**Hand-over: adjustable bed base, queen size**

The customer sells mattresses online and in showrooms. Buyers who read in bed, snore or have swollen legs ask for a powered base that replaces the box spring. He expects to take 20,000 a year.

What it has to do:
- Carry a 1,524 × 2,032 mm queen mattress of up to 35 kg. The deck matches it within 25 mm each way.
- Raise the back to at least 50° and the thighs to at least 35°, independently, by cordless remote. It holds any position with the power off.
- Lift 300 kg, sleepers and mattress together, spread evenly.
- Bear a 100 kg person sitting anywhere along the side edge.
- Keep the mattress on the bed in every position, against a 200 N push toward the foot at half its height (250 mm thick).
- Keep hard edges at the deck's bends at least 20 mm apart, so that no hand is pinched.
- Leave 250 mm clear underneath for storage boxes, with the deck no higher than 420 mm.
- Offer massage at back and legs, a night light, and phone charging on both sides.

Delivery is to the door. Without its carton the base packs within 1,700 × 1,200 × 300 mm. It should weigh no more than 75 kg, because two people take it upstairs. They set it up with hand tools.

It stands in ordinary bedrooms, some of them damp in summer. Mains is 100 to 240 V and stays off the bed; nothing on the bed runs above 36 V DC. It will be tested to UL 962.

Cost aim: USD 250 ex works.

The maker is a mid-sized motion-furniture factory. It has sewing and upholstery rooms, woodworking, machining, press and tube shops, welding, wet paint and powder lines, and electronics assembly. Its regular suppliers cover castings, mouldings, foam, textiles, springs, motors, gas struts and hardware.

# The design

Two loads govern this base. The first is 300 kg spread over 2,032 mm, which is 1.45 N per mm of length. The second is 981 N from someone on the side edge; I put it 80 mm in, 682 mm from the centreline. The lift is hardest from flat, where the load lies furthest from its hinge.

I divide the deck into back, seat, thigh and foot, hinged over a fixed frame. The back is 696 mm long from its hinge, so its load makes 1.45 × 696² / 2 = 351 N·m. I estimate another 55 N·m for the section's own weight.

**Leverage inside a shallow frame**

The catalogue drive that suits is a 6,000 N, 29 V linear actuator with 175 mm stroke and 335 mm between pins when closed. Its self-locking worm holds the bed with the power off. One drive stands on the centreline for each movement. A pair at the rails would load the frame more kindly, but it doubles the dearest bought part, and the cost aim rules that out.

The lever is the difficulty. With the back's hinge at 306 mm above the floor, like the thigh's, and the rod pinned at the cross tubes' mid-height, the lever is only 53 mm: 406 / 0.053 = 7,700 N. Dropping the drive to the 250 mm clearance limit gives 72 mm and 5,600 N, and uses up all the storage height. Instead I hang the hinge at 294 mm, level with the drive's rear pin, and let the rod end rise into a slot in the back panel, at 351 mm. The lever becomes 87 mm and the force about 4,700 N.

The thigh's drive has a 70 mm lever. Thigh and foot together ask for 266 N·m plus an estimated 60 for their own weight, which makes about 4,600 N.

The foot section hangs from the knee. If its end merely trailed on the rails, it would slope at 30° with the thigh fully up, since the knee rises 229 mm and the section is 464 mm long. Two 8 mm steel links from the rails hold it up instead. Frame, thigh, foot and link form a four-bar linkage, and the slope is then about 10°.

**Frame, fold and legs**

A one-piece base is over 2 m long and can't meet the packing limit. Two loose halves would leave the customer to connect the cables. So I split the frame under the seat and join each rail with a pair of 3 mm plates, each with two pivot bolts and two lock bolts. With the legs and the four lock bolts out, the halves turn underside to underside. The pivots are 138 mm apart, which leaves room for the drives between them.

The rails are 20 × 30 × 3 mm tube in S355, 900 mm apart. On four legs they would span 1,780 mm. The edge sitter puts 981 × 1,132 / 900 = 1,234 N on one rail, and mid-span that is 549 N·m on 1,715 mm³, or 320 MPa. The sleepers' load on top would pass yield. Six legs cut the longest span to 983 mm, where sitter and sleepers together make at most 391 N·m, or 228 MPa against a yield of 355.

Each drive can push 6,000 N against the middle of an end leg bar, a 60 × 20 × 2.5 mm tube held at the rails. That makes 1,350 N·m and 284 MPa in the tube alone. A 50 × 12 mm flat bar, 440 mm long and plug-welded inside, brings it to about 150 MPa.

Each leg is a stack of four identical 70 mm lengths in glass-filled nylon, moulded round bought M10 spacers. One shallow mould makes them all. They screw into weld nuts inside the bars.

**The edge people sit on**

If the cross tubes stopped at the rails, the narrowest panel, 149 mm of 12 mm plywood, would carry the sitter alone: 218 N·m on 3,576 mm³, or 61 MPa, too much for ordinary plywood. So every cross tube runs out to 665 mm from the centre. At the seat two 25 × 25 × 2 mm tubes share 228 N·m, which is 93 MPa each. The foot section's short outer tubes are worst, at about 250 MPa if one takes the whole load.

The panels stand back from the hinges: 54 mm each side at the back, 38 at the hip, 20 at the knee. At full lift the plywood edges at the back are still 26 mm apart. The cloth's slack hangs in the gaps at back and hip. Foam 26 mm thick beyond the plywood softens the edge and wraps under it.

At the foot a hoop of 8 mm C45 rod stands in two nylon sockets, bolted through the panel to steel stubs. Each peg sees 100 N × 125 mm = 12.5 N·m, or 250 MPa, so I have the rod hardened and tempered after bending.

**Making it**

At 20,000 a year, stock tube sawn and drilled in jigs is cheaper to start than pressed frames and easy to change. Lugs, levers and plates are flat blanks, and their numbers pay for dies. The frames are MIG welded in jigs. Pivot bores are finished after welding, then the frames are powder coated against damp. The panels are routed, bolts come up through the tubes into T-nuts, and pads and straight border foam are cut. The foam at the bends is cut straight too and bent round.

I buy the drives, power supply, remote, massage motors, light, USB sockets and fasteners. Pivots are 10 mm shoulder screws in flanged plastic bushes: 3,000 N on a hinge's two 9 mm bushes is 17 MPa, and a link's single bush sees about 40, against a rating of 80. The screws are class 12.9, so they get zinc flake, because electroplating could embrittle them. The supply lies on the floor and sends 29 V to a control box under the seat.

Assembly starts with joining the halves and bolting on the leg bars. The back frame, links, thigh frame and foot frame follow on their pivots, then the drives. Panels, foam and cover go on next, then the retainer sockets, electrical units and cables. The customer opens the base, fits the lock bolts, screws in the legs and pins in the hoop.

**Check against the brief**

- Deck: met, 1,525 × 2,034 mm over the cloth. The hoop stands 3 mm further out.
- Travel: met, back 60°, thighs 43°. The remote moves them separately, and the worms hold them unpowered.
- 300 kg: met by calculation, at about 4,700 N of the drive's 6,000, friction apart. People don't lie evenly, though. With 45% of the load on the back the drive needs about 5,900 N, and beyond that it is soon overloaded. So the control box must measure each motor's current and cut it at what the drive draws under 6,000 N; the model has only a bare board so far. That setting and the drive's hold above 6,000 N are to be tested. Lift and strength are still to be tested.
- Edge sitter: not yet shown. Stresses stay under yield, but the foot's outer tubes are welded where they see 250 MPa, so those welds must be worked out for fatigue and the tubes thickened if they fall short. The lifting sections only rest on the frame when flat. Even half the bed's 90 kg would hold down only 199 N·m against the sitter's 228, so the hinges must keep them from tipping. The load on the hinges and the twist of the frames must be worked out, then tested.
- Mattress push: met by calculation, 250 MPa in the pegs against a yield of about 490 once hardened and tempered; to be tested.
- Hard edges: met for the panels, 26 mm at the tightest bend. Underneath it is missed: the lifting frames still close onto the rails as the bed goes flat. Contact strips beneath them must stop and reverse the drive when they meet a hand, and the deck must rise to make room for them, since its tubes now lie on the rails; packing leaves 20 mm for each half. The travel must then be worked out again and the force left on a hand tested, and the strips add cost.
- Height: met, 284 mm clear apart from the supply and its leads; deck at 367 mm, or 371 over the socket flanges.
- Massage, light and charging: met, with two motors, one light and a USB unit each side.
- Packing: met, about 1,525 × 1,050 × 260 mm. The legs, hoop and supply fit in the 150 mm left beside it.
- Mass: missed, 90 kg against 75. The full-width cross tubes and 3 mm rails cost this. I keep the tubes' width for the edge sitter, but 15 kg must come out of tube walls and panels, with the stresses worked out again. If that falls short, the halves must part for the stairs, leaving the customer cables to join.
- Set-up with hand tools: met, though at 90 kg it is a heavy lift for two.
- Voltage: met, 29 V on the bed; the supply on the floor takes 100 to 240 V. UL 962: to be tested.
- Damp bedrooms: to be tested; the frames are powder coated.
- Cost: not costed. Two drives, stock tube, flat blanks and a single leg moulding serve it.

There is no battery, so a raised bed stays up in a power cut. The border is only 69 mm deep and looks slim beside a thick mattress.

**Hands under the frames, weight on the stairs**

The model that follows still lacks the contact strips and weighs the full 90 kg. Both hold up its release, because each can injure someone.

design.py (build123d, millimetres) builds the pieces and their assembly, and ends with product, the parts list, where each made piece names the folder of its shop programs. Its other words: bodies: what moves as one, the first standing still; joins: how the copies of a body hold; joints: a tree, each at 0 in the pose drawn; flexible: thin and springy; loops: pins that close a linkage; cables: drawn only; order: each copy with the way it comes from, and how far; show: about six seconds of the product at work; beside: lies by the product; slings: cloth or cord fast to two bodies; carries: the load of its use; yearly: how many are made in a year; spec: the ratings, loads, sizes and flows of such a product. Part 1 of 2:

FILE: design.py
"""Electric adjustable bed base, queen size."""
import math
from functools import cache

from build123d import *


# Deck
DECK_W, HEAD_X, FOOT_X = 1524, -1028, 1004  # queen mattress, 60 x 80 in
SPLIT_X, SPLIT_GAP = 4, 4
DECK_LOW, DECK_TOP, EDGE_R, BORDER = 298, 367, 20, 88
CLOTH, PAD, PLY = 1, 5, 12
# The panels are painted black underneath, in place of a dust cloth
UNDER_SLOPE, HEM_R, RIM, LAP, TUCK_R, TUCK_L = 65, 6, 26, 4, 3, 24  # the border climbs back to the panel and ends in a hem under it
BACK_R, HIP_R, KNEE_R = 101, 178, 10  # the border's lower edge at the three bends
BACK_GAP, HIP_GAP, KNEE_GAP = 54, 38, 20
BACK_SEAM, HIP_SEAM, KNEE_SEAM = -285, 145, 430
PLEAT_R, SEAM = 4, 8  # the centre cloths are cut for the flat deck; their slack and seams hang in the gaps at back and hip
BACK_ANGLE, THIGH_ANGLE = 45, 30.5
RETAINER_D, RETAINER_Y, RETAINER_H, RETAINER_R = 8, 347, 235, 95
PEG_X, PEG_REACH, PEG_RISE, PEG_R = 928, 76, 13, 12
SOCKET_W, SOCKET_SCREW, SOCKET_WALL = 18, 16, 2.5
SOCKET_D, SOCKET_L, SOCKET_TAPER, SOCKET_BOSS, STUB_L = 14, 54, 0.5, 9, 64  # each socket is bolted through the panel to a steel stub
R_PIN_D, R_PIN_HOLE, R_PIN_AT = 2, 2.5, 44  # through socket and peg, under the stub

# Tubes: width, height, wall
RAIL, BAR = (20, 30, 3), (60, 20, 2.5)
BEARER, LIFT, END_BEARER = (25, 25, 2), (70, 25, 2.5), (30, 20, 2)
STIFFENER, PLUG_WELD, PLUG_WELD_D = (440, 50, 12), 200, 12  # flat bar inside each leg bar, against the actuator's thrust

# Frame; each leg is a stack of four lengths on M10 studs
LEG_D, LEG_L, LEG_STACK, CAP_D, CAP_H = 54, 70, 4, 59, 4
LEG_WALL, LEG_RIB, LEG_RIBS, CAP_SPIGOT, SPACER_AF, STUD_D, STUD_L = 3, 2.4, 6, 8, 17, 10, 15
BAR_X, BAR_HALF, LEG_Y = 890, 558, 523
MID_X, MID_LEG_Y, OUTRIGGER = 93, 490, (425, 525)
RAIL_Y, RAIL_LOW, PIVOT_Z = 450, 294, 306
BRACKET_BOLTS = ((793, 315), (846, 304))
BRACKET_T, BRACKET_R, BRACKET_X, WEB_X, BRACKET_END, EAR_R = 2, 2, 772, 838, 902, 13
RAIL_GAP = 0.4  # beside a rail, in a bracket or notch
TAB_W, TAB_H = 19.6, 17
HIP_X, LINK_X, STOP_BOLT = 195, 500, (610, 302)  # the last bolt catches the link when its upper pivot is out
BACK_X, BACK_Y, KNEE_X, LINK_TOP_X, LINK_TOP_Z = -332, 390, 540, 760, 335.5
FOLD_BOLTS, FOLD_T, FOLD_END = (-90, -32, 21, 48), 3, 10  # pivot, lock, lock and pivot of the plates that join the halves
BEARER_XS, BEARER_HALF = (-265, -30, 30, 95), 665  # all cross tubes run out to the border and carry whoever sits on it
THIGH_BEARER_X, WING_X, END_BEARER_X, TAIL = 320, 590, 877, 17
LUG_T, LUG_REACH, LUG_R, LEVER_T, LINK_W, LINK_T = 4, 72, 12, 6, 16, 8
NUT_AF, NUT_H, NUT_PILOT, NUT_PILOT_H = 17, 8, 12.5, 1.2  # DIN 929 M10 weld nuts lie inside the bars, so the legs seat on plain tube
PLUG_T, PLUG_L, BARB, BARB_AT, BUFFER_D = 2, 8, 0.4, 3, 20
M6_HOLE, HEAD_HOLE = 7.5, 12  # the deck bolts' heads and the sockets' nuts go in through the tubes' lower walls
M8_HOLE, PIN_D, PIN_HOLE, WASHER_T, NUT_T = 8.5, 10, 10.3, 1.6, 6.8
T_NUT_D, T_NUT_FLANGE, T_NUT_SEAT, T_NUT_T, T_NUT_L = 7.5, 19, 20, 1.5, 9

# Pivots: shoulder screws stand in short sleeves or forks; long sleeves and links turn on them in flanged bushes
SHORT_SLEEVE, SHORT_D, SHORT_BORE, LONG_SLEEVE, LONG_D, SLEEVE_GAP = 28, 14, 10.2, 30, 16, 0.2
BUSH_D, BUSH_L, BUSH_FLANGE, BUSH_T = 12, 9, 18, 1  # ISO 3547 sizes
LONG_SHOULDER, SHORT_SHOULDER, THRUST_T = 65, 45, 2
END_PLAY, EYE_PLAY = 1.5, 0.5  # a side: between two weldments, and beside an eye

# Actuators
DRIVE_X, DRIVE_Z, EYE_W, EYE_R, ROD_D = 847, 294, 20, 10, 22
STROKE, DEAD_L, SPARE = 175, 160, 2  # the nut runs on past flat by SPARE, so that the deck rests on the frame
ROD_START, ROD_OUT, GUIDE_D, MOTOR_D, MOTOR_L, PIN_GRIP = 80, 34, 28, 42, 100, 29.5
BACK_Z, BACK_PIN_Z = DRIVE_Z, 351  # the back's pivot hangs low and its rod rises into the panel, for a lever of 87 when flat
ROD_SLOT, PIN_SLOT = 36, 24

# Electrics under the deck
BOX_X, BOX_L, BOX_W, BOX_H, BOX_WALL, BOX_SCREW, EAR_W = -150, 150, 90, 32, 2, 82, 16
SHELF_Y, SHELF_H, WINDOW = -20, 18.5, (11, 16)  # sockets, button and lamp stand out through a low shelf of the cover
BOARD_L, BOARD_W, BOARD_T, BOARD_Z, BOARD_SCREW = 140, 80, 1.6, 10, (65.5, 35.5)
PLUG_PITCH, PLUG_Y, POLE_PITCH, BUTTON_X = 13, -31, 4, 56.5
BOARD_POSTS = ((-39, -38), (-13, -38), (13, -38), (39, -38), (0, 38))
FLANGE_T, SCREW_HOLE, PILOT_D = 4, 4.5, 3
MASSAGER, USB_PORT, LIGHT = (90, 56, 36), (50, 36, 64), (160, 18, 10)  # housings, with a screw 8 beyond each end
USB_Y, USB_NOSE, USB_NOSE_H = 654, 28, 13  # the sockets look out sideways from under the border
MASSAGERS, LIGHT_AT = (("back", -680, 275), ("foot", 700, 275)), (-90, -250)
LEAD_D, CLIP_SCREW, RELIEF_Y, LEAD_Y = 2.5, 12, 130, 200
RELIEF_XS = (-195, -165, -225, -135, -135, -225, -195, -165)  # a clip takes the pull off each plug
LEAD_CLIPS = (("back", -520), ("thigh", 270))
SUPPLY, SUPPLY_AT, MAINS_AT, REMOTE_AT = (150, 60, 36), (-640, 640), (-940, 690), (-400, 690)

# Worked out
HALF_W, LEG_H = DECK_W / 2, CAP_H + LEG_STACK * LEG_L
BAR_Z, BAR_TOP = LEG_H + BAR[1] / 2, LEG_H + BAR[1]
RAIL_Z, RAIL_TOP, RAIL_END = RAIL_LOW + RAIL[1] / 2, RAIL_LOW + RAIL[1], BAR_X - BAR[0] / 2 - 1
PLY_Z = RAIL_TOP + BEARER[1]
BEARER_Z, END_BEARER_Z, FOOT_ARM_Z = (PLY_Z - section[1] / 2 for section in (BEARER, END_BEARER, RAIL))
BUFFER_H, TALL_BUFFER_H = (PLY_Z - END_BEARER[1] - z for z in (RAIL_TOP + BRACKET_T, BAR_TOP))  # on the brackets, and on the leg bars
SOCKET_Z, STUB_Z = DECK_TOP + CLOTH, END_BEARER_Z - CLOTH
PANEL_HALF, CENTRE_HALF = HALF_W - CLOTH - RIM, HALF_W - BORDER
HEAD_SPLIT, FOOT_SPLIT = SPLIT_X - SPLIT_GAP / 2, SPLIT_X + SPLIT_GAP / 2
SLEEVE_FACE, BESIDE, THRUST_GAP = RAIL_Y + SHORT_SLEEVE / 2, BUSH_T + END_PLAY, THRUST_T + 2 * EYE_PLAY
PIVOT_ARM_Y = SLEEVE_FACE - SHORT_SLEEVE - BESIDE - LONG_SLEEVE / 2
LINK_Y = SLEEVE_FACE - SHORT_SLEEVE - THRUST_GAP - LINK_T / 2
ARM_Y = LINK_Y - LINK_T / 2 - BUSH_T - THRUST_GAP - SHORT_SLEEVE / 2
WING_L = BEARER_HALF - ARM_Y - RAIL[0] / 2
RIB_Y = ARM_Y - RAIL[0] - WING_L  # the inner arms, either side of each actuator
LUG_Y, FORK = EYE_W / 2 + EYE_PLAY + LUG_T / 2, LONG_SLEEVE / 2 + BESIDE + LUG_T / 2
THIGH_FACE, BACK_FACE = KNEE_X - LUG_REACH, -KNEE_X + LUG_REACH  # the lift tubes' faces that carry the lugs
THIGH_LIFT_X, BACK_LIFT_X = THIGH_FACE - LIFT[0] / 2, BACK_FACE + LIFT[0] / 2
ARM_END = END_BEARER_X - END_BEARER[0] / 2
LINK_L = math.hypot(LINK_TOP_X - LINK_X, LINK_TOP_Z - PIVOT_Z)
COUPLER = Vector(LINK_TOP_X - KNEE_X, 0, LINK_TOP_Z - BEARER_Z)
CLOSED_L = STROKE + DEAD_L
BACK_PIN_X, LEG_PIN_X = (e * (DRIVE_X - math.sqrt((CLOSED_L + SPARE) ** 2 - (z - DRIVE_Z) ** 2)) for e, z in ((-1, BACK_PIN_Z), (1, BEARER_Z)))
BACK_SLOTS = [((BACK_PIN_X - 110, 0), (BACK_FACE - 10, 0), ROD_SLOT), ((BACK_PIN_X, -48), (BACK_PIN_X, 20), PIN_SLOT)]  # from, to, width
SECTIONS = {  # where each section's panel and pad begin and end
    "back": (HEAD_X + CLOTH, BACK_X - BACK_GAP),
    "seat": (BACK_X + BACK_GAP, HEAD_SPLIT - TUCK_R),
    "hip": (FOOT_SPLIT + TUCK_R, HIP_X - HIP_GAP),
    "thigh": (HIP_X + HIP_GAP, KNEE_X - KNEE_GAP),
    "foot": (KNEE_X + KNEE_GAP, FOOT_X - CLOTH),
}
COVERS = {  # half of the bed, from, to
    "back": ("head", HEAD_X, BACK_SEAM), "seat": ("head", BACK_SEAM, SPLIT_X),
    "hip": ("foot", SPLIT_X, HIP_SEAM), "thigh": ("foot", HIP_SEAM, KNEE_SEAM), "foot": ("foot", KNEE_SEAM, FOOT_X),
}
SIDES = (-1, 1)
BOLT_YS, WING_BOLT = (-620, 0, 620), WING_L - 45  # where the tubes are least bent by a sitter on the edge
CROSS_TUBES = {"back": (BACK_LIFT_X, -END_BEARER_X), "seat": BEARER_XS[:2], "hip": BEARER_XS[2:], "thigh": (THIGH_BEARER_X, THIGH_LIFT_X), "foot": (END_BEARER_X,)}
DECK_BOLTS = {name: [(x, y) for x in xs for y in BOLT_YS] for name, xs in CROSS_TUBES.items()}
DECK_BOLTS["foot"] += [(WING_X, s * (ARM_Y + f * (RAIL[0] / 2 + WING_BOLT))) for s in SIDES for f in SIDES]
SOCKET_SCREWS = [s * RETAINER_Y + f * SOCKET_SCREW for s in SIDES for f in SIDES]
SOCKET_HOLES, HEM_HOLES = ([(s * RETAINER_Y, SOCKET_D) for s in SIDES] + [(y, d) for y in SOCKET_SCREWS] for d in (SOCKET_BOSS, SCREW_HOLE))  # y and d: above the panel, and from it down
PLUGS, BUTTON, LAMP = [((i - 3.5) * PLUG_PITCH, PLUG_Y) for i in range(8)], (-BUTTON_X, PLUG_Y), (BUTTON_X, PLUG_Y)
BOARD_SCREWS = [(a * BOARD_SCREW[0], b * BOARD_SCREW[1]) for a in SIDES for b in SIDES]
UNITS = ([("seat", BOX_X, 0, BOX_SCREW, 90), ("seat", *LIGHT_AT, LIGHT[0] / 2 + 8, 90)] + [("seat", BOX_X, s * USB_Y, USB_PORT[0] / 2 + 8, 90 + 90 * s) for s in SIDES]
         + [(*at, MASSAGER[0] / 2 + 8, 90) for at in MASSAGERS])  # section, x, y, half the screws' pitch, their heading
CLIPS = ([("seat", x, math.copysign(RELIEF_Y, plug[0]), 90) for x, plug in zip(RELIEF_XS, PLUGS)]
         + [(name, x, s * LEAD_Y, 0) for name, x in LEAD_CLIPS for s in SIDES])  # section, x, y, the lead's heading
UP = (Align.CENTER, Align.CENTER, Align.MIN)
DOWN = (Align.CENTER, Align.CENTER, Align.MAX)


def swing(x, z, angle):
    return Pos(x, 0, z) * Rot(0, angle, 0) * Pos(-x, 0, -z)


def point(body, x, y, z):
    return (body * Pos(x, y, z)).position


def slope(a, b):
    return math.degrees(math.atan2(b.Z - a.Z, b.X - a.X))


def corner(a, b, opposite):
    """The angle between sides a and b of a triangle."""
    return math.degrees(math.acos((a * a + b * b - opposite * opposite) / (2 * a * b)))


FIXED, BACK, THIGH = Pos(), swing(BACK_X, BACK_Z, BACK_ANGLE), swing(HIP_X, PIVOT_Z, -THIGH_ANGLE)
KNEE, LINK_LOW = point(THIGH, KNEE_X, 0, BEARER_Z), Vector(LINK_X, 0, PIVOT_Z)
KNEE_ANGLE = THIGH_ANGLE + slope(Vector(), COUPLER) - slope(KNEE, LINK_LOW) - corner((KNEE - LINK_LOW).length, COUPLER.length, LINK_L)
FOOT = THIGH * swing(KNEE_X, BEARER_Z, KNEE_ANGLE)
LINK_TOP, BACK_PIN, LEG_PIN = point(FOOT, LINK_TOP_X, 0, LINK_TOP_Z), point(BACK, BACK_PIN_X, 0, BACK_PIN_Z), point(THIGH, LEG_PIN_X, 0, BEARER_Z)
POSE = {"back": BACK, "seat": FIXED, "hip": FIXED, "thigh": THIGH, "foot": FOOT}
END = {"head": BACK * Pos(HEAD_X, 0, 0) * Rot(0, 0, 90), "foot": FOOT * Pos(FOOT_X, 0, 0) * Rot(0, 0, -90)}
BACK_DRIVE_PIN, LEG_DRIVE_PIN = Vector(-DRIVE_X, 0, DRIVE_Z), Vector(DRIVE_X, 0, DRIVE_Z)
BACK_DRIVE = Pos(BACK_DRIVE_PIN) * Rot(0, -slope(BACK_DRIVE_PIN, BACK_PIN), 0)
LEG_DRIVE = Pos(LEG_DRIVE_PIN) * Rot(0, 180 - slope(LEG_DRIVE_PIN, LEG_PIN), 0) * Rot(0, 0, 180)
BACK_OUT, LEG_OUT = (BACK_PIN - BACK_DRIVE_PIN).length - CLOSED_L, (LEG_PIN - LEG_DRIVE_PIN).length - CLOSED_L
BENDS = {  # the border's bends: the body they start on, their pivot's x and z, their angle, the height of their centre
    "back": (FIXED, BACK_X, BACK_Z, BACK_ANGLE, DECK_LOW + BACK_R),
    "hip": (FIXED, HIP_X, PIVOT_Z, -THIGH_ANGLE, DECK_LOW + HIP_R),
    "knee": (THIGH, KNEE_X, BEARER_Z, KNEE_ANGLE, DECK_LOW - KNEE_R),
}
BEND_HALF = {name: abs((centre - z) * math.tan(math.radians(angle / 2))) for name, (_, _, z, angle, centre) in BENDS.items()}  # along the flat deck

# Tubes along their own x: section, from, to, cross holes (x, z, d), x of the deck bolts
LOW, SHORT_HOLE, LONG_HOLE = PIVOT_Z - RAIL_Z, SHORT_D + SLEEVE_GAP, LONG_D + SLEEVE_GAP
BRACKET_HOLES, KNEE_HOLE = [(x, z - RAIL_Z, M8_HOLE) for x, z in BRACKET_BOLTS], (KNEE_X, BEARER_Z - FOOT_ARM_Z, LONG_HOLE)
TUBES = {
    "head_rail": (RAIL, -RAIL_END, HEAD_SPLIT - 4, [(-x, z, d) for x, z, d in BRACKET_HOLES] + [(x, 0, M8_HOLE) for x in FOLD_BOLTS[:2]], []),
    "foot_rail": (RAIL, FOOT_SPLIT + 1, RAIL_END, BRACKET_HOLES + [(x, LOW, SHORT_HOLE) for x in (HIP_X, LINK_X)] + [(STOP_BOLT[0], STOP_BOLT[1] - RAIL_Z, M8_HOLE)]
                  + [(x, 0, M8_HOLE) for x in FOLD_BOLTS[2:]], []),
    "bearer": (BEARER, -BEARER_HALF, BEARER_HALF, [], BOLT_YS),
    "lift_tube": (LIFT, -BEARER_HALF, BEARER_HALF, [], BOLT_YS),
    "end_bearer": (END_BEARER, -BEARER_HALF, BEARER_HALF, [], BOLT_YS),
    "back_arm": (BEARER, -ARM_END, BACK_FACE, [], []),
    "thigh_arm": (RAIL, -TAIL, THIGH_FACE - HIP_X, [(0, LOW, LONG_HOLE)], []),
    "foot_arm": (RAIL, KNEE_X - TAIL, ARM_END, [KNEE_HOLE, (LINK_TOP_X, LINK_TOP_Z - FOOT_ARM_Z, SHORT_HOLE)], []),
    "foot_rib": (RAIL, KNEE_X - TAIL, ARM_END, [KNEE_HOLE], []),
    "foot_wing": (END_BEARER, 0, WING_L, [], [WING_BOLT]),
    "socket_stub": (END_BEARER, -STUB_L / 2, STUB_L / 2, [], []),
}

BOLSTERS = {  # section, mitred ends, inset; left and right as the sleeper lies
    "back_bolster_left": ("back", [-1], CLOTH), "back_bolster_right": ("back", [1], CLOTH),
    "foot_bolster_left": ("foot", [1], CLOTH), "foot_bolster_right": ("foot", [-1], CLOTH),
    "seat_bolster": ("seat", [], CLOTH), "hip_bolster": ("hip", [], CLOTH), "thigh_bolster": ("thigh", [], CLOTH), "end_bolster": ("end", SIDES, 0),
}
BOLSTER_SPANS = {  # the straight lengths between the bends
    "back": (SECTIONS["back"][0], BACK_X - BEND_HALF["back"]), "seat": (BACK_X + BEND_HALF["back"], SECTIONS["seat"][1]),
    "hip": (SECTIONS["hip"][0], HIP_X - BEND_HALF["hip"]), "thigh": (HIP_X + BEND_HALF["hip"], KNEE_X - BEND_HALF["knee"]),
    "foot": (KNEE_X + BEND_HALF["knee"], SECTIONS["foot"][1]), "end": (-HALF_W, HALF_W),
}


def tube(section, start, end, cross=(), upright=()):
    w, h, wall = section
    with BuildPart() as p:
        with BuildSketch(Plane.YZ.offset(start)):
            RectangleRounded(w, h, 1.5 * wall)
            RectangleRounded(w - 2 * wall, h - 2 * wall, 0.5 * wall, mode=Mode.SUBTRACT)
        extrude(amount=end - start)
        for x, z, d in cross:
            with Locations(Pos(x, 0, z) * Rot(90, 0, 0)):
                Hole(d / 2)
        for x in upright:
            with Locations((x, 0, 0)):
                Hole(M6_HOLE / 2)
                Cylinder(HEAD_HOLE / 2, h, align=DOWN, mode=Mode.SUBTRACT)
    return p.part


def make_head_rail():
    return tube(*TUBES["head_rail"])


def make_foot_rail():
    return tube(*TUBES["foot_rail"])


def make_bearer():
    return tube(*TUBES["bearer"])


def make_lift_tube():
    return tube(*TUBES["lift_tube"])


def make_end_bearer():
    return tube(*TUBES["end_bearer"])


def make_back_arm():
    return tube(*TUBES["back_arm"])


def make_thigh_arm():
    return tube(*TUBES["thigh_arm"])


def make_foot_arm():
    return tube(*TUBES["foot_arm"])


def make_foot_rib():
    return tube(*TUBES["foot_rib"])


def make_foot_wing():
    return tube(*TUBES["foot_wing"])


def make_socket_stub():
    """About the socket's axis. It is not welded on, so it finds its place on the socket."""
    with BuildPart() as p:
        add(tube(*TUBES["socket_stub"]))
        Hole(SOCKET_D / 2)
        with GridLocations(2 * SOCKET_SCREW, 0, 2, 1):
            Hole(SCREW_HOLE / 2)
            Cylinder(HEAD_HOLE / 2, END_BEARER[1], align=DOWN, mode=Mode.SUBTRACT)
    return p.part


def bar(start, end, legs):
    with BuildPart() as p:
        add(tube(BAR, start, end))
        with Locations(*[(x, 0, 0) for x in legs]):  # through the lower wall, for the weld nuts' pilots
            Cylinder(NUT_PILOT / 2, BAR[1], align=DOWN, mode=Mode.SUBTRACT)
    return p.part


def make_leg_bar():
    with BuildPart() as p:
        add(bar(-BAR_HALF, BAR_HALF, (-LEG_Y, LEG_Y)))
        with GridLocations(PLUG_WELD, 0, 3, 1):
            Cylinder(PLUG_WELD_D / 2, BAR[1], align=DOWN, mode=Mode.SUBTRACT)
    return p.part


def make_stiffener():
    with BuildPart() as p:
        Box(*STIFFENER)
    return p.part


def make_outrigger():
    with BuildPart() as p:
        add(bar(*OUTRIGGER, [MID_LEG_Y]))
        with Locations((RAIL_Y, 0, RAIL_LOW - BAR_Z)):  # the rail lies in this notch
            Box(RAIL[0] + 2 * RAIL_GAP, BAR[0], BAR[1], align=UP, mode=Mode.SUBTRACT)
    return p.part


def bracket_cheek():
    """A cheek of the end bracket below its bend, in the frame's x and z."""
    (ear_x, ear_z), low, top = BRACKET_BOLTS[0], RAIL_LOW - 3, RAIL_TOP - BRACKET_R
    side = BAR_X - BAR[0] / 2
    with BuildSketch() as s:
        Polygon((BRACKET_X, low), (side, low), (side, BAR_TOP), (BRACKET_END, BAR_TOP), (BRACKET_END, top), (BRACKET_X, top), align=None)
        with Locations((ear_x, ear_z)):
            Circle(EAR_R)
        fillet([v for v in s.vertices() if v.X < WEB_X and (v.Y < top + 0.1)], 3)
        fillet([v for v in s.vertices() if v.X > WEB_X and v.Y < top - 1 and (v.X, v.Y) != (side, BAR_TOP)], 1)
        with Locations(*BRACKET_BOLTS):
            Circle(M8_HOLE / 2, mode=Mode.SUBTRACT)
    return s.sketch

def make_end_bracket():
    half, t, r = RAIL[0] / 2 + RAIL_GAP, BRACKET_T, BRACKET_R
    bend_x, hang = BRACKET_END - t - r, (Align.CENTER, Align.MAX)
    with BuildPart() as p:
        for offset in (half, -half - t):
            with BuildSketch(Plane.XZ.offset(offset)):
                add(bracket_cheek())
            extrude(amount=t)
        with BuildSketch(Plane.YZ.offset(WEB_X)):
            with Locations((0, RAIL_TOP + t)):
                RectangleRounded(2 * (half + t), 3 * (r + t), r + t, align=hang)
            with Locations((0, RAIL_TOP)):
                RectangleRounded(2 * half, 2 * RAIL[0], r, align=hang, mode=Mode.SUBTRACT)
        extrude(amount=bend_x - WEB_X)
        with BuildSketch(Plane.XZ):  # the tab that closes the end
            with Locations((bend_x, RAIL_TOP - r)):
                Circle(r + t)
                Circle(r, mode=Mode.SUBTRACT)
                Rectangle(r + t, r + t, align=Align.MIN, mode=Mode.INTERSECT)
        extrude(amount=half - r, both=True)
        with Locations((BRACKET_END - t / 2, 0, RAIL_TOP - r)):
            Box(t, TAB_W, TAB_H, align=DOWN)
    return p.part

def fold_plate_flat():
    with BuildSketch() as s:
        with Locations(((FOLD_BOLTS[0] + FOLD_BOLTS[-1]) / 2, 0)):
            RectangleRounded(FOLD_BOLTS[-1] - FOLD_BOLTS[0] + 2 * FOLD_END, RAIL[1] - 2, 10)
        with Locations(*[(x, 0) for x in FOLD_BOLTS]):
            Circle(M8_HOLE / 2, mode=Mode.SUBTRACT)
    return s.sketch


def lug_flat(r, *corners):
    """A round nose about the hole, then counter-clockwise through the corners, where it is welded on."""
    a, b = (Vector(at).normalized().rotate(Axis.Z, way * math.degrees(math.acos(r / Vector(at).length))) * r for at, way in ((corners[0], -1), (corners[-1], 1)))
    with BuildSketch() as s:
        with BuildLine():
            FilletPolyline(a, *corners, b, radius=1)
            TangentArc(b, a, tangent=b - corners[-1])
        make_face()
        Circle(PIN_HOLE / 2, mode=Mode.SUBTRACT)
    return s.sketch


def thigh_lug_flat():
    return lug_flat(LUG_R, (-LUG_REACH, LUG_R), (-LUG_REACH, -LUG_R))


def drive_lug_flat():
    return lug_flat(LUG_R, (THIGH_FACE - LEG_PIN_X, LUG_R), (THIGH_FACE - LEG_PIN_X, -LUG_R))


def back_lug_flat():
    return lug_flat(EYE_R, *((BACK_FACE - BACK_PIN_X, z - BACK_PIN_Z) for z in (RAIL_TOP, PLY_Z)))


def bar_lug_flat():
    """The step is welded to the side and top of a leg bar."""
    side, top = BAR_X - BAR[0] / 2 - DRIVE_X, BAR_TOP - DRIVE_Z
    return lug_flat(EYE_R, (side, -EYE_R), (side, top), (side + 12, top), (side + 12, top + 6), (side / 3, top + 6))


def pivot_lug_flat():
    """The step is welded under and beside the first bearer."""
    side, low = BEARER_XS[0] - BEARER[0] / 2 - BACK_X, RAIL_TOP - BACK_Z
    return lug_flat(EYE_R, (side + 22, low - 8), (side + 22, low), (side, low), (side, low + 20))


def back_lever_flat():
    """About the pivot. Its sleeve is welded into the mouth; the step is welded under and beside the lift tube."""
    side, low = BACK_FACE + LIFT[0] - BACK_X, RAIL_TOP - BACK_Z
    mouth = [Vector(-3, f * LUG_R).rotate(Axis.Z, -28) for f in SIDES]
    with BuildSketch() as s:
        with BuildLine():
            FilletPolyline(*mouth, (side, low + 16), (side, low), (side - 55, low), (side - 55, low - 9), radius=1.5, close=True)
        make_face()
        Circle(LONG_D / 2, mode=Mode.SUBTRACT)
    return s.sketch


def link_flat():
    with BuildSketch() as s:
        Rectangle(LINK_L, LINK_W, align=(Align.MIN, Align.CENTER))
        with Locations((0, 0), (LINK_L, 0)):
            Circle(LUG_R)
        fillet([v for v in s.vertices() if abs(abs(v.Y) - LINK_W / 2) < 0.01], 10)
    return s.sketch


def plate(flat, thickness):
    with BuildPart() as p:
        with BuildSketch(Plane.XZ):
            add(flat)
        extrude(amount=thickness / 2, both=True)
    return p.part


def make_fold_plate():
    return plate(fold_plate_flat(), FOLD_T)


def make_thigh_lug():
    return plate(thigh_lug_flat(), LUG_T)


def make_back_lug():
    return plate(back_lug_flat(), LUG_T)


def make_bar_lug():
    return plate(bar_lug_flat(), LUG_T)


def make_drive_lug():
    return plate(drive_lug_flat(), LUG_T)


def make_pivot_lug():
    return plate(pivot_lug_flat(), LUG_T)


def make_back_lever():
    return plate(back_lever_flat(), LEVER_T)


def make_link():
    with BuildPart() as p:
        add(plate(link_flat(), LINK_T))
        with Locations(*[Pos(x, 0, 0) * Rot(90, 0, 0) for x in (0, LINK_L)]):
            Hole(BUSH_D / 2)
    return p.part


def sleeve(outside, bore, length):
    with BuildPart() as p:
        Cylinder(outside / 2, length)
        Hole(bore / 2)
    return p.part


def make_short_sleeve():
    return sleeve(SHORT_D, SHORT_BORE, SHORT_SLEEVE)


def make_long_sleeve():
    return sleeve(LONG_D, BUSH_D, LONG_SLEEVE)


def tube_plug(section):
    w, h, wall = section
    bore_w, bore_h = w - 2 * wall, h - 2 * wall
    with BuildPart() as p:
        with BuildSketch():
            RectangleRounded(w, h, 1.5 * wall)
        extrude(amount=PLUG_T)
        fillet(p.edges().group_by(Axis.Z)[-1], 1)
        with BuildSketch():
            RectangleRounded(bore_w + 0.1, bore_h + 0.1, wall / 2 + 0.05)
        extrude(amount=-BARB_AT)
        with BuildSketch(Plane.XY.offset(-BARB_AT)):
            RectangleRounded(bore_w + 2 * BARB, bore_h + 2 * BARB, wall / 2 + BARB)
        extrude(amount=BARB_AT - PLUG_L, taper=7)
        with BuildSketch():
            RectangleRounded(bore_w - 4, bore_h - 4, 1)
        hollow = extrude(amount=-PLUG_L, taper=-0.5, mode=Mode.PRIVATE)
        add(hollow.fillet(0.6, hollow.edges().group_by(Axis.Z)[-1]), mode=Mode.SUBTRACT)
    return p.part


def make_bar_plug():
    return tube_plug(BAR)


def make_rail_plug():
    return tube_plug(RAIL)


def make_bearer_plug():
    return tube_plug(BEARER)


def make_lift_plug():
    return tube_plug(LIFT)


def make_end_plug():
    return tube_plug(END_BEARER)


def make_leg_length():
    """One of the four that stack to a leg, moulded round a steel spacer; open below."""
    lean, r, boss, roof = LEG_L * math.tan(math.radians(0.5)), LEG_D / 2, SPACER_AF / 2 + 2.8, LEG_L - LEG_WALL
    with BuildPart() as p:
        with BuildSketch(Plane.XZ) as s:
            Polygon((0, 0), (boss, 0), (boss + 2 * lean, roof), (r - LEG_WALL - 2 * lean, roof), (r - LEG_WALL, 0), (r, 0), (r - lean, LEG_L), (0, LEG_L), align=None)
            fillet([v for v in s.vertices() if v.X > 0 and v.Y > 0], 1)
        revolve(axis=Axis.Z)
        with BuildSketch(Plane.XY.offset(roof)):
            with PolarLocations((boss + r) / 2 - 2, LEG_RIBS):
                Rectangle(r - boss - 1, LEG_RIB)
        extrude(amount=CAP_SPIGOT + 2 - roof, taper=0.5)
        with BuildSketch():
            RegularPolygon(SPACER_AF / 2, 6, major_radius=False, rotation=30)
        extrude(amount=LEG_L, mode=Mode.SUBTRACT)
    return p.part


def make_foot_cap():
    r = LEG_D / 2 - LEG_WALL
    with BuildPart() as p:
        Cone(CAP_D / 2 - 0.1, CAP_D / 2, CAP_H, align=UP)
        fillet(p.edges().sort_by(Axis.Z)[0], 1.5)
        with Locations((0, 0, CAP_H)):
            Cone(r, r + BARB, BARB_AT, align=UP)
        with Locations((0, 0, CAP_H + BARB_AT)):
            Cone(r + BARB, r - BARB, CAP_SPIGOT - BARB_AT, align=UP)
        with Locations((0, 0, CAP_H - 1)):
            Cone(r - 3.2, r - 3, CAP_SPIGOT + 1, align=UP, mode=Mode.SUBTRACT)
        fillet(p.edges(Select.LAST).sort_by(Axis.Z)[0], 1)
    return p.part


def moulded_socket():
    """The flange lies on the cloth; the two screw bosses stand on the panel."""
    r, boss = SOCKET_D / 2, SOCKET_BOSS / 2
    with BuildPart() as p:
        with BuildSketch():
            SlotCenterToCenter(2 * SOCKET_SCREW, SOCKET_W, rotation=90)
        extrude(amount=SOCKET_WALL)
        fillet(p.edges().group_by(Axis.Z)[-1], 1.5)
        Cone(r - SOCKET_TAPER, r, SOCKET_L, align=DOWN)
        with GridLocations(0, 2 * SOCKET_SCREW, 1, 2):
            Cone(boss - 0.2, boss, PAD + 2 * CLOTH, align=DOWN)
        with Locations((0, 0, SOCKET_WALL)):
            Cone(RETAINER_D / 2 + 0.15, RETAINER_D / 2 + 0.15 + SOCKET_TAPER, SOCKET_L, align=DOWN, mode=Mode.SUBTRACT)
            with GridLocations(0, 2 * SOCKET_SCREW, 1, 2):
                CounterSinkHole(SCREW_HOLE / 2, 4.5, counter_sink_angle=90)
    return p.part


def make_retainer_socket():
    with BuildPart() as p:
        add(moulded_socket())
        with Locations(Pos(0, 0, -R_PIN_AT) * Rot(0, 90, 0)):
            Hole(R_PIN_HOLE / 2)
    return p.part


def make_retainer():
    """About the tops of its sockets."""
    side = [(0, SOCKET_WALL - SOCKET_L), (0, PEG_RISE), (PEG_REACH, PEG_RISE), (PEG_REACH, RETAINER_H)]
    corners = [(x, -RETAINER_Y, z) for x, z in side] + [(x, RETAINER_Y, z) for x, z in reversed(side)]
    with BuildPart() as p:
        with BuildLine():
            FilletPolyline(*corners, radius=[PEG_R, PEG_R, RETAINER_R, RETAINER_R, PEG_R, PEG_R])
        with BuildSketch(Plane(corners[0])):
            Circle(RETAINER_D / 2)
        sweep()
        chamfer(p.edges().group_by(Axis.Z)[0], 0.5)
        with Locations(*[Pos(0, s * RETAINER_Y, -R_PIN_AT) * Rot(0, 90, 0) for s in SIDES]):
            Hole(R_PIN_HOLE / 2)
    return p.part


def span(section, at_split):
    """From and to of what lies inside the foam rim."""
    x0, x1 = SECTIONS[section]
    return x0 + {"back": RIM, "hip": -at_split}.get(section, 0), x1 + {"foot": -RIM, "seat": at_split}.get(section, 0)


def slab(section, z, thickness, at_split=0, holes=()):
    x0, x1 = span(section, at_split)
    with BuildPart() as p:
        with Locations(((x0 + x1) / 2, 0, z)):
            Box(x1 - x0, 2 * PANEL_HALF, thickness, align=UP)
        for y, d in holes:
            with Locations((PEG_X, y, z)):
                Hole(d / 2)
    return p.part


def pilots(section):
    return ([(x, y + s * half) if heading == 90 else (x + s * half, y) for name, x, y, half, heading in UNITS if name == section for s in SIDES]
            + [(x + CLIP_SCREW, y) if heading else (x, y - CLIP_SCREW) for name, x, y, heading in CLIPS if name == section])


def panel(section):
    with BuildPart() as p:
        add(slab(section, PLY_Z, PLY, TUCK_R - 2 * CLOTH, HEM_HOLES if section == "foot" else ()))
        with Locations(*[(x, y, PLY_Z + PLY) for x, y in DECK_BOLTS[section]]):
            CounterBoreHole(T_NUT_D / 2, T_NUT_SEAT / 2, T_NUT_T)
        if spots := pilots(section):
            with Locations(*spots):
                Hole(PILOT_D / 2)
        for a, b, width in BACK_SLOTS if section == "back" else ():
            with BuildSketch(Plane.XY.offset(PLY_Z)):
                SlotCenterPoint((Vector(a) + b) / 2, b, width)
            extrude(amount=PLY, mode=Mode.SUBTRACT)
    return p.part


def make_back_panel():
    return panel("back")


def make_seat_panel():
    return panel("seat")


def make_hip_panel():
    return panel("hip")


def make_thigh_panel():
    return panel("thigh")


def make_foot_panel():
    return panel("foot")


def make_back_pad():
    return slab("back", PLY_Z + PLY, PAD)


def make_seat_pad():
    return slab("seat", PLY_Z + PLY, PAD)


def make_hip_pad():
    return slab("hip", PLY_Z + PLY, PAD)


def make_thigh_pad():
    return slab("thigh", PLY_Z + PLY, PAD)


def make_foot_pad():
    return slab("foot", PLY_Z + PLY, PAD, holes=SOCKET_HOLES)


def edge_corners(width, inset, hem):
    """The border's top, outer face, rising underside and hem, inset from the outer face, which is at 0."""
    x, top, a = -inset, DECK_TOP - inset, math.radians(UNDER_SLOPE)
    low = DECK_LOW + EDGE_R - (EDGE_R - inset) * math.tan(math.pi / 4 + a / 2)
    return [(-width, top), (x, top), (x, low), (x - (hem - low) / math.tan(a), hem), (-width, hem)]


def edge_section(width, inset):
    with BuildSketch() as s:
        with BuildLine() as line:
            FilletPolyline(*edge_corners(width, inset, PLY_Z - CLOTH + inset), radius=[EDGE_R - inset, EDGE_R - inset, HEM_R + inset])
            Line(line.line @ 1, line.line @ 0)
        make_face()
    return s.sketch


def bolster_section(inset):
    """It fills the border up to the panel and pad, which lie in its rebate."""
    with BuildSketch() as s:
        Polygon(*reversed(edge_corners(CLOTH + RIM, inset, PLY_Z)), align=None)
        fillet(s.vertices().group_by(Axis.X)[-1], EDGE_R - inset)
    return s.sketch


def bolster(name):
    section, mitres, inset = BOLSTERS[name]
    x0, x1 = BOLSTER_SPANS[section]
    with BuildPart() as p:
        with BuildSketch(Plane.YZ):
            add(bolster_section(inset))
        extrude(amount=(x1 - x0) / 2, both=True)
        for end in mitres:
            split(bisect_by=Plane((end * (x1 - x0) / 2, -inset, 0), z_dir=(-end, 1, 0)))
    return p.part


def make_back_bolster_left():
    return bolster("back_bolster_left")


def make_back_bolster_right():
    return bolster("back_bolster_right")


def make_seat_bolster():
    return bolster("seat_bolster")


def make_hip_bolster():
    return bolster("hip_bolster")


def make_thigh_bolster():
    return bolster("thigh_bolster")


def make_foot_bolster_left():
    return bolster("foot_bolster_left")


def make_foot_bolster_right():
    return bolster("foot_bolster_right")


def make_end_bolster():
    return bolster("end_bolster")


def bend(name):
    """The bolster's section round a bend, about that bend's axis; the outer face is at z = 0."""
    _, _, _, angle, centre = BENDS[name]
    up = math.copysign(1, DECK_LOW - centre)
    with BuildPart() as p:
        with BuildSketch(Plane((-up * centre, 0, 0), x_dir=(0, 0, 1), z_dir=(0, up, 0))):
            add(bolster_section(CLOTH))
        revolve(axis=Axis.Z, revolution_arc=abs(angle))
    return p.part


def make_back_bend():
    return bend("back")


def make_hip_bend():
    return bend("hip")


def make_knee_bend():
    return bend("knee")


def deck_corners(half, z, start, short):
    bends = [BENDS["back"]] if half == "head" else [BENDS["hip"], BENDS["knee"]]
    corners = [point(body, x + (z - pivot_z) * math.tan(math.radians(angle / 2)), 0, z) for body, x, pivot_z, angle, _ in bends]
    first, last = (HEAD_SPLIT - start, point(BACK, HEAD_X + short, 0, z)) if half == "head" else (FOOT_SPLIT + start, point(FOOT, FOOT_X - short, 0, z))
    return [Vector(first, 0, z), *corners, last], [abs(centre - z) for *_, centre in bends]


@cache
def border_body(half, inset):
    """One side's border as a solid, inset from the cloth's outer face; it runs on round the corner."""
    corners, radii = deck_corners(half, DECK_LOW, inset, inset)
    section, far = edge_section(BORDER + EDGE_R, inset), 1 if half == "head" else -1
    mitre = Plane(END[half] * Plane((far * HALF_W, 0, 0), z_dir=(far, -1, 0)).location)
    with BuildPart() as end:
        with BuildSketch(Plane.YZ):
            add(section)
        extrude(amount=far * HALF_W)
    with BuildPart() as p:
        with BuildLine():
            FilletPolyline(*corners, radius=radii)
        with BuildSketch(Plane.YZ.offset(corners[0].X)):
            with Locations((HALF_W, 0)):
                add(section)
        sweep()
        fillet(p.edges().group_by(Axis.X)[-1 if half == "head" else 0].sort_by(Axis.Y)[1:], TUCK_R - inset)
        split(bisect_by=mitre)
        add(split(END[half] * end.part, mitre, Keep.BOTTOM, Mode.PRIVATE))
        split(bisect_by=Plane((0, CENTRE_HALF - EDGE_R / 2, 0), z_dir=(0, 1, 0)))
    return p.part


def side_border(section, side):
    half, x0, x1 = COVERS[section]
    with BuildPart() as p:
        add(border_body(half, 0))
        add(border_body(half, CLOTH), mode=Mode.SUBTRACT)
        with Locations((x0, CENTRE_HALF, 0)):
            Box(x1 - x0, 2 * BORDER, DECK_W, align=Align.MIN, mode=Mode.INTERSECT)
        if side < 0:
            mirror(about=Plane.XZ, mode=Mode.REPLACE)
    return p.part


def make_back_border_left():
    return side_border("back", 1)


def make_back_border_right():
    return side_border("back", -1)


def make_seat_border_left():
    return side_border("seat", 1)


def make_seat_border_right():
    return side_border("seat", -1)


def make_hip_border_left():
    return side_border("hip", 1)


def make_hip_border_right():
    return side_border("hip", -1)


def make_thigh_border_left():
    return side_border("thigh", 1)


def make_thigh_border_right():
    return side_border("thigh", -1)


def make_foot_border_left():
    return side_border("foot", 1)


def make_foot_border_right():
    return side_border("foot", -1)


def end_border_line():
    with BuildLine(mode=Mode.PRIVATE) as line:
        FilletPolyline(*[(0, y, z) for y, z in edge_corners(BORDER, -CLOTH / 2, PLY_Z - CLOTH / 2)], radius=[EDGE_R + CLOTH / 2] * 2 + [HEM_R - CLOTH / 2])
    return line.wire()


def make_head_end_border():
    """Lapped over the side borders and stitched along its mitres."""
    line = end_border_line()
    with BuildPart() as p:
        with BuildSketch(Plane(line @ 0, x_dir=(1, 0, 0), z_dir=line % 0)):
            Rectangle(DECK_W + CLOTH, CLOTH)
        sweep(path=line)
        for end in SIDES:
            split(bisect_by=Plane((end * HALF_W, 0, 0), z_dir=(-end, 1, 0)))
    return p.part


def make_foot_end_border():
    with BuildPart() as p:
        add(make_head_end_border())
        for z, holes in ((DECK_TOP, SOCKET_HOLES), (PLY_Z - CLOTH, HEM_HOLES)):
            for y, d in holes:
                with Locations((y, PEG_X - FOOT_X, z)):
                    Cylinder(d / 2, CLOTH, align=UP, mode=Mode.SUBTRACT)
    return p.part


def pleat(name, before, at, after):
    """Either side of a hollow bend: corners from the deck down into the gap, where two cloths are sewn face to face."""
    _, _, z, angle, _ = BENDS[name]
    a, b = (before - at).normalized(), (after - at).normalized()
    depth = (DECK_TOP - z) * math.tan(math.radians(abs(angle) / 2)) + PLEAT_R + SEAM
    return [[top, top - (a + b).normalized() * depth] for way in (a, b) for top in [at + way * CLOTH / (b - a).length]]


def centre_line(section):
    """The middle of the non-slip cloth between the borders; it turns down over the panels' edges at the split."""
    half = COVERS[section][0]
    corners, radii = deck_corners(half, DECK_TOP - CLOTH / 2, CLOTH / 2, BORDER - LAP)
    fixed, moving = pleat("back" if half == "head" else "hip", *corners[:3])
    x0, x1 = {"thigh": (SPLIT_X, KNEE_SEAM), "foot": (KNEE_SEAM, FOOT_X)}.get(section, (HEAD_X, FOOT_X))
    with BuildLine() as line:
        if section in ("seat", "hip"):
            FilletPolyline(corners[0] - (0, 0, TUCK_L), corners[0], *fixed, radius=[TUCK_R - CLOTH / 2, PLEAT_R])
        else:
            FilletPolyline(*reversed(moving), *corners[2:], radius=[PLEAT_R, *radii[1:]])
    return Wire(line.wire().intersect(Solid.make_box(x1 - x0, 2, DECK_W, Plane((x0, -1, 0)))).edges())

def centre_cloth(section):
    line = centre_line(section)
    with BuildPart() as p:
        with BuildSketch(Plane(line @ 0, x_dir=(0, 1, 0), z_dir=line % 0)):
            Rectangle(2 * CENTRE_HALF, CLOTH)
        sweep(path=line)
    return p.part


def make_back_centre():
    return centre_cloth("back")


def make_seat_centre():
    return centre_cloth("seat")


def make_hip_centre():
    return centre_cloth("hip")


def make_thigh_centre():
    return centre_cloth("thigh")


def make_foot_centre():
    return centre_cloth("foot")


def eared(length, width, screw, thickness):
    with BuildPart() as p:
        with BuildSketch():
            RectangleRounded(length, width, 5)
            SlotCenterToCenter(2 * screw, EAR_W)
            with GridLocations(2 * screw, 0, 2, 1):
                Circle(SCREW_HOLE / 2, mode=Mode.SUBTRACT)
        extrude(amount=thickness)
    return p.part

def make_box_base():
    with BuildPart() as p:
        add(eared(BOX_L, BOX_W, BOX_SCREW, BOX_WALL))
        with Locations(*[(x, y, BOX_WALL) for x, y in BOARD_SCREWS]):
            Cone(3.1, 2.9, BOARD_Z - BOX_WALL, align=UP)
        with Locations(*[(x, y, BOARD_Z) for x, y in BOARD_SCREWS]):
            Cone(1.1, 1.2, BOARD_Z - 1.4, align=DOWN, mode=Mode.SUBTRACT)
        with Locations(*[(x, y, BOX_WALL) for x, y in BOARD_POSTS]):
            Cone(1.4, 1.2, BOARD_Z - BOX_WALL, align=UP)
    return p.part


def cover_body(inset):
    """Tall over the relays and low along the sockets; the room inside is inset by the wall."""
    with BuildPart() as p:
        with BuildSketch():
            RectangleRounded(BOX_L - 2 * inset, BOX_W - 2 * inset, 5 - inset)
        extrude(amount=BOX_H - BOX_WALL - inset, taper=1.5)
        with BuildSketch(Plane.YZ) as step:
            with Locations((SHELF_Y + inset, SHELF_H - BOX_WALL - inset)):
                Polygon((0, 0), (1, BOX_H), (-BOX_W, BOX_H), (-BOX_W, 0), align=None)
            fillet(step.vertices().group_by(Axis.Y)[0].sort_by(Axis.X)[-1], 1 + inset)
        extrude(amount=BOX_L, both=True, mode=Mode.SUBTRACT)
        fillet([edge for face in p.faces().filter_by(Plane.XY).sort_by(Axis.Z)[1:] for edge in face.edges() if edge.center().Y < SHELF_Y - 2 or edge.center().Z > SHELF_H], 3 - inset)
    return p.part


def make_box_cover():
    with BuildPart() as p:
        add(eared(BOX_L, BOX_W, BOX_SCREW, BOX_WALL))
        add(cover_body(0))
        add(cover_body(BOX_WALL), mode=Mode.SUBTRACT)
        with BuildSketch(Plane.XY.offset(SHELF_H - 2 * BOX_WALL)):
            with Locations(*PLUGS):
                RectangleRounded(*WINDOW, 1)
            with Locations(BUTTON, LAMP):
                Circle(3)
        extrude(amount=BOX_WALL, mode=Mode.SUBTRACT)
    return p.part


def make_control_board():
    with BuildPart() as p:
        with BuildSketch():
            Rectangle(BOARD_L, BOARD_W)
            with Locations(*BOARD_SCREWS):
                Circle(1.6, mode=Mode.SUBTRACT)
        extrude(amount=BOARD_T)
    return p.part


# Bought parts

def ring(outside, bore, height):
    with BuildPart() as p:
        Cylinder(outside / 2, height, align=UP)
        Hole(bore / 2)
    return p.part


def button_screw(d, length, head, height, key):
    with BuildPart() as p:
        with BuildSketch(Plane.XZ):
            with BuildLine():
                Polyline((0.35 * d, height), (0, height), (0, -length), (d / 2, -length), (d / 2, 0), (head / 2, 0), (head / 2, 0.15 * height))
                RadiusArc((head / 2, 0.15 * height), (0.35 * d, height), -0.55 * head)
            make_face()
        revolve(axis=Axis.Z)
        with BuildSketch(Plane.XY.offset(height)):
            RegularPolygon(key / 2, 6, major_radius=False)
        extrude(amount=-0.6 * height, mode=Mode.SUBTRACT)
    return p.part


def shoulder_screw(shoulder):
    """ISO 7379, 10 across the shoulder, M8."""
    with BuildPart() as p:
        Cylinder(8, 7, align=UP)
        chamfer(p.edges().sort_by(Axis.Z)[-1], 0.8)
        Cylinder(PIN_D / 2, shoulder, align=DOWN)
        Cylinder(4, shoulder + 13, align=DOWN)
        with BuildSketch(Plane.XY.offset(7)):
            RegularPolygon(2.5, 6, major_radius=False)
        extrude(amount=-4, mode=Mode.SUBTRACT)
    return p.part


def lock_nut(d, flats, height, collar):
    with BuildPart() as p:
        with BuildSketch():
            RegularPolygon(flats / 2, 6, major_radius=False)
        extrude(amount=height)
        with Locations((0, 0, height)):
            Cone(0.47 * flats, 0.4 * flats, collar, align=UP)
        Hole(d / 2)
    return p.part


def make_t_nut():
    with BuildPart() as p:
        Cylinder(T_NUT_FLANGE / 2, T_NUT_T, align=DOWN)
        Cylinder(T_NUT_D / 2, T_NUT_T + T_NUT_L, align=DOWN)
        Hole(3)
    return p.part


def make_weld_nut():
    with BuildPart() as p:
        with BuildSketch():
            RegularPolygon(NUT_AF / 2, 6, major_radius=False)
        extrude(amount=NUT_H)
        Cylinder(NUT_PILOT / 2 - 0.05, NUT_PILOT_H, align=DOWN)
        Hole(STUD_D / 2)
    return p.part


def make_bush():
    with BuildPart() as p:
        Cylinder(BUSH_FLANGE / 2, BUSH_T, align=UP)
        Cylinder(BUSH_D / 2 + 0.02, BUSH_L - BUSH_T, align=DOWN)
        Hole(PIN_D / 2 + 0.05)
    return p.part


def make_r_pin():
    """The straight leg lies along x; the other is sprung round the socket."""
    r = (SOCKET_D + R_PIN_D) / 2 - SOCKET_TAPER * R_PIN_AT / SOCKET_L - 0.2
    with BuildPart() as p:
        with BuildLine():
            FilletPolyline((12, 0), (-28, 0), (-28, 11), (-8, 3.5), (0, r * 1.22), (8, 3.5), (12, 6), radius=[4, 4, 2, r, 2])
        with BuildSketch(Plane.YZ.offset(12)):
            Circle(R_PIN_D / 2)
        sweep()
    return p.part


def make_leg_spacer():
    with BuildPart() as p:
        with BuildSketch():
            RegularPolygon(SPACER_AF / 2, 6, major_radius=False, rotation=30)
        extrude(amount=LEG_L)
        Cylinder(STUD_D / 2, LEG_L + STUD_L, align=UP)
        Cylinder(STUD_D / 2, STUD_L + 5, align=UP, mode=Mode.SUBTRACT)
    return p.part


def make_clevis_pin():
    with BuildPart() as p:
        Cylinder(8, 3, align=UP)
        Cylinder(PIN_D / 2, PIN_GRIP + 4, align=DOWN)
        with Locations((0, 0, -PIN_GRIP - 1.05)):
            add(ring(PIN_D, 8, 1.05), mode=Mode.SUBTRACT)
    return p.part


def make_e_clip():
    with BuildPart() as p:
        add(ring(16, 8, 1))
        with Locations((6, 0, 0)):
            Box(8, 6.5, 4, mode=Mode.SUBTRACT)
    return p.part


def actuator_eye(x, reach):
    with BuildPart() as p:
        with BuildSketch(Plane.XZ):
            with Locations((x + reach / 2, 0)):
                SlotCenterToCenter(abs(reach), 2 * EYE_R)
            with Locations((x, 0)):
                Circle(PIN_D / 2 + 0.05, mode=Mode.SUBTRACT)
        extrude(amount=EYE_W / 2, both=True)
    return p.part


def make_actuator_housing():
    """Worm gear, spindle, limit switches and diodes are inside. About the rear pin; the rod leaves toward +x."""
    with BuildPart() as p:
        with Locations((60, 0, 10)):
            Box(76, 52, 46)
        fillet(p.edges().filter_by(Axis.Y), 3)
        with Locations(Pos(46, 0, 11) * Rot(90, 0, 0)):
            Cylinder(MOTOR_D / 2, MOTOR_L, align=UP)
        fillet(p.edges().sort_by(Axis.Y)[0], 5)
        add(actuator_eye(0, 20))
        with BuildSketch(Plane.YZ.offset(CLOSED_L - ROD_OUT)):
            Circle(GUIDE_D / 2)
        extrude(amount=ROD_START + ROD_OUT - CLOSED_L)
        with BuildSketch(Plane.YZ.offset(ROD_START)):
            Circle(ROD_D / 2 + 0.1)
        extrude(amount=CLOSED_L, mode=Mode.SUBTRACT)
    return p.part


def make_actuator_rod():
    """Drawn fully in."""
    with BuildPart() as p:
        with BuildSketch(Plane.YZ.offset(ROD_START)):
            Circle(ROD_D / 2)
        extrude(amount=CLOSED_L - ROD_START - 18)
        add(actuator_eye(CLOSED_L, -14))
    return p.part


def tapping_screw(d, length, head, height):
    with BuildPart() as p:
        with BuildSketch(Plane.XZ) as s:
            Polygon((0, -length), (0.1 * d, -length), (d / 2, 0.8 * d - length), (d / 2, 0), (head / 2, 0), (head / 2, height), (0, height), align=None)
            fillet(s.vertices().group_by(Axis.X)[-1].sort_by(Axis.Y)[-1], height / 2)
        revolve(axis=Axis.Z)
        with Locations((0, 0, height)):
            for turn in (0, 90):
                Box(d, d / 4, height / 2, rotation=(0, 0, turn), align=DOWN, mode=Mode.SUBTRACT)
    return p.part


def make_socket_screw():
    with BuildPart() as p:
        Cylinder(2, 35, align=DOWN)
        Cone(2, 4.48, 2.48, align=DOWN)
        with BuildSketch():
            RegularPolygon(1.25, 6, major_radius=False)
        extrude(amount=-1.5, mode=Mode.SUBTRACT)
    return p.part


def casing(length, width, height):
    with BuildPart() as p:
        Box(length, width, height, align=UP)
        fillet(p.edges() - p.edges().group_by(Axis.Z)[0], min(5, height / 4))
    return p.part


def flanged_unit(length, width, height):
    with BuildPart() as p:
        add(eared(length, width, length / 2 + 8, FLANGE_T))
        add(casing(length, width, height))
    return p.part


def make_usb_port():
    """The sockets are in a nose that points along +y."""
    length, width, height = USB_PORT
    with BuildPart() as p:
        add(flanged_unit(*USB_PORT))
        with BuildSketch(Plane.XZ):
            with Locations((0, height - USB_NOSE_H / 2)):
                RectangleRounded(length - 10, USB_NOSE_H, 3)
        extrude(amount=-width / 2 - USB_NOSE)
        with BuildSketch(Plane.XZ.offset(-width / 2 - USB_NOSE)):
            with Locations((-8, height - 5)):
                Rectangle(12.5, 5.1)  # USB-A
            with Locations((10, height - 5)):
                SlotOverall(8.3, 2.6)  # USB-C
        extrude(amount=9, mode=Mode.SUBTRACT)
    return p.part


def make_cable_clip():
    """The lead runs along x."""
    with BuildPart() as p:
        with BuildSketch():
            with Locations((0, CLIP_SCREW / 2)):
                RectangleRounded(10, 2 * CLIP_SCREW, 2)
            with Locations((0, CLIP_SCREW)):
                Circle(SCREW_HOLE / 2, mode=Mode.SUBTRACT)
        extrude(amount=FLANGE_T)
        Box(10, POLE_PITCH + LEAD_D, LEAD_D, align=UP, mode=Mode.SUBTRACT)
    return p.part


def make_mains_plug():
    with BuildPart() as p:
        add(casing(30, 24, 16))
        with Locations(*[(-23, s * 6.35, 8) for s in SIDES]):  # NEMA 1-15 blades
            Box(16, 1.5, 6.3)
    return p.part


def make_remote():
    with BuildPart() as p:
        add(casing(150, 46, 18))
        with Locations((10, 0, 18)):
            with GridLocations(18, 12, 4, 3):
                Cylinder(4, 1.5, align=UP)
            with Locations((46, 0)):
                Cylinder(4, 1.5, align=UP)
    return p.part


ACROSS = Rot(0, 0, 90)


def along_y(x, y, z, way):
    """A place whose z points along `way` times y."""
    return Pos(x, y, z) * Rot(-90 * way, 0, 0)


def tube_ends(name, places, ends=SIDES):
    _, x0, x1, _, _ = TUBES[name]
    return [place * Plane((x1 if e > 0 else x0, 0, 0), x_dir=(0, 1, 0), z_dir=(e, 0, 0)).location for place in places for e in ends]


def under_head(x):
    """A deck bolt's head bears inside the upper wall of its tube."""
    return PLY_Z - (LIFT if x in (BACK_LIFT_X, THIGH_LIFT_X) else BEARER)[2]


RAILS = [Pos(0, s * RAIL_Y, RAIL_Z) for s in SIDES]
BEARERS = [Pos(x, 0, BEARER_Z) * ACROSS for x in BEARER_XS] + [THIGH * Pos(THIGH_BEARER_X, 0, BEARER_Z) * ACROSS]
LIFT_TUBES = [body * Pos(x, 0, BEARER_Z) * ACROSS for body, x in ((BACK, BACK_LIFT_X), (THIGH, THIGH_LIFT_X))]
END_BEARERS = [body * Pos(e * END_BEARER_X, 0, END_BEARER_Z) * ACROSS for body, e in ((BACK, -1), (FOOT, 1))]
THIGH_ARMS = [THIGH * Pos(HIP_X, s * PIVOT_ARM_Y, RAIL_Z) for s in SIDES]
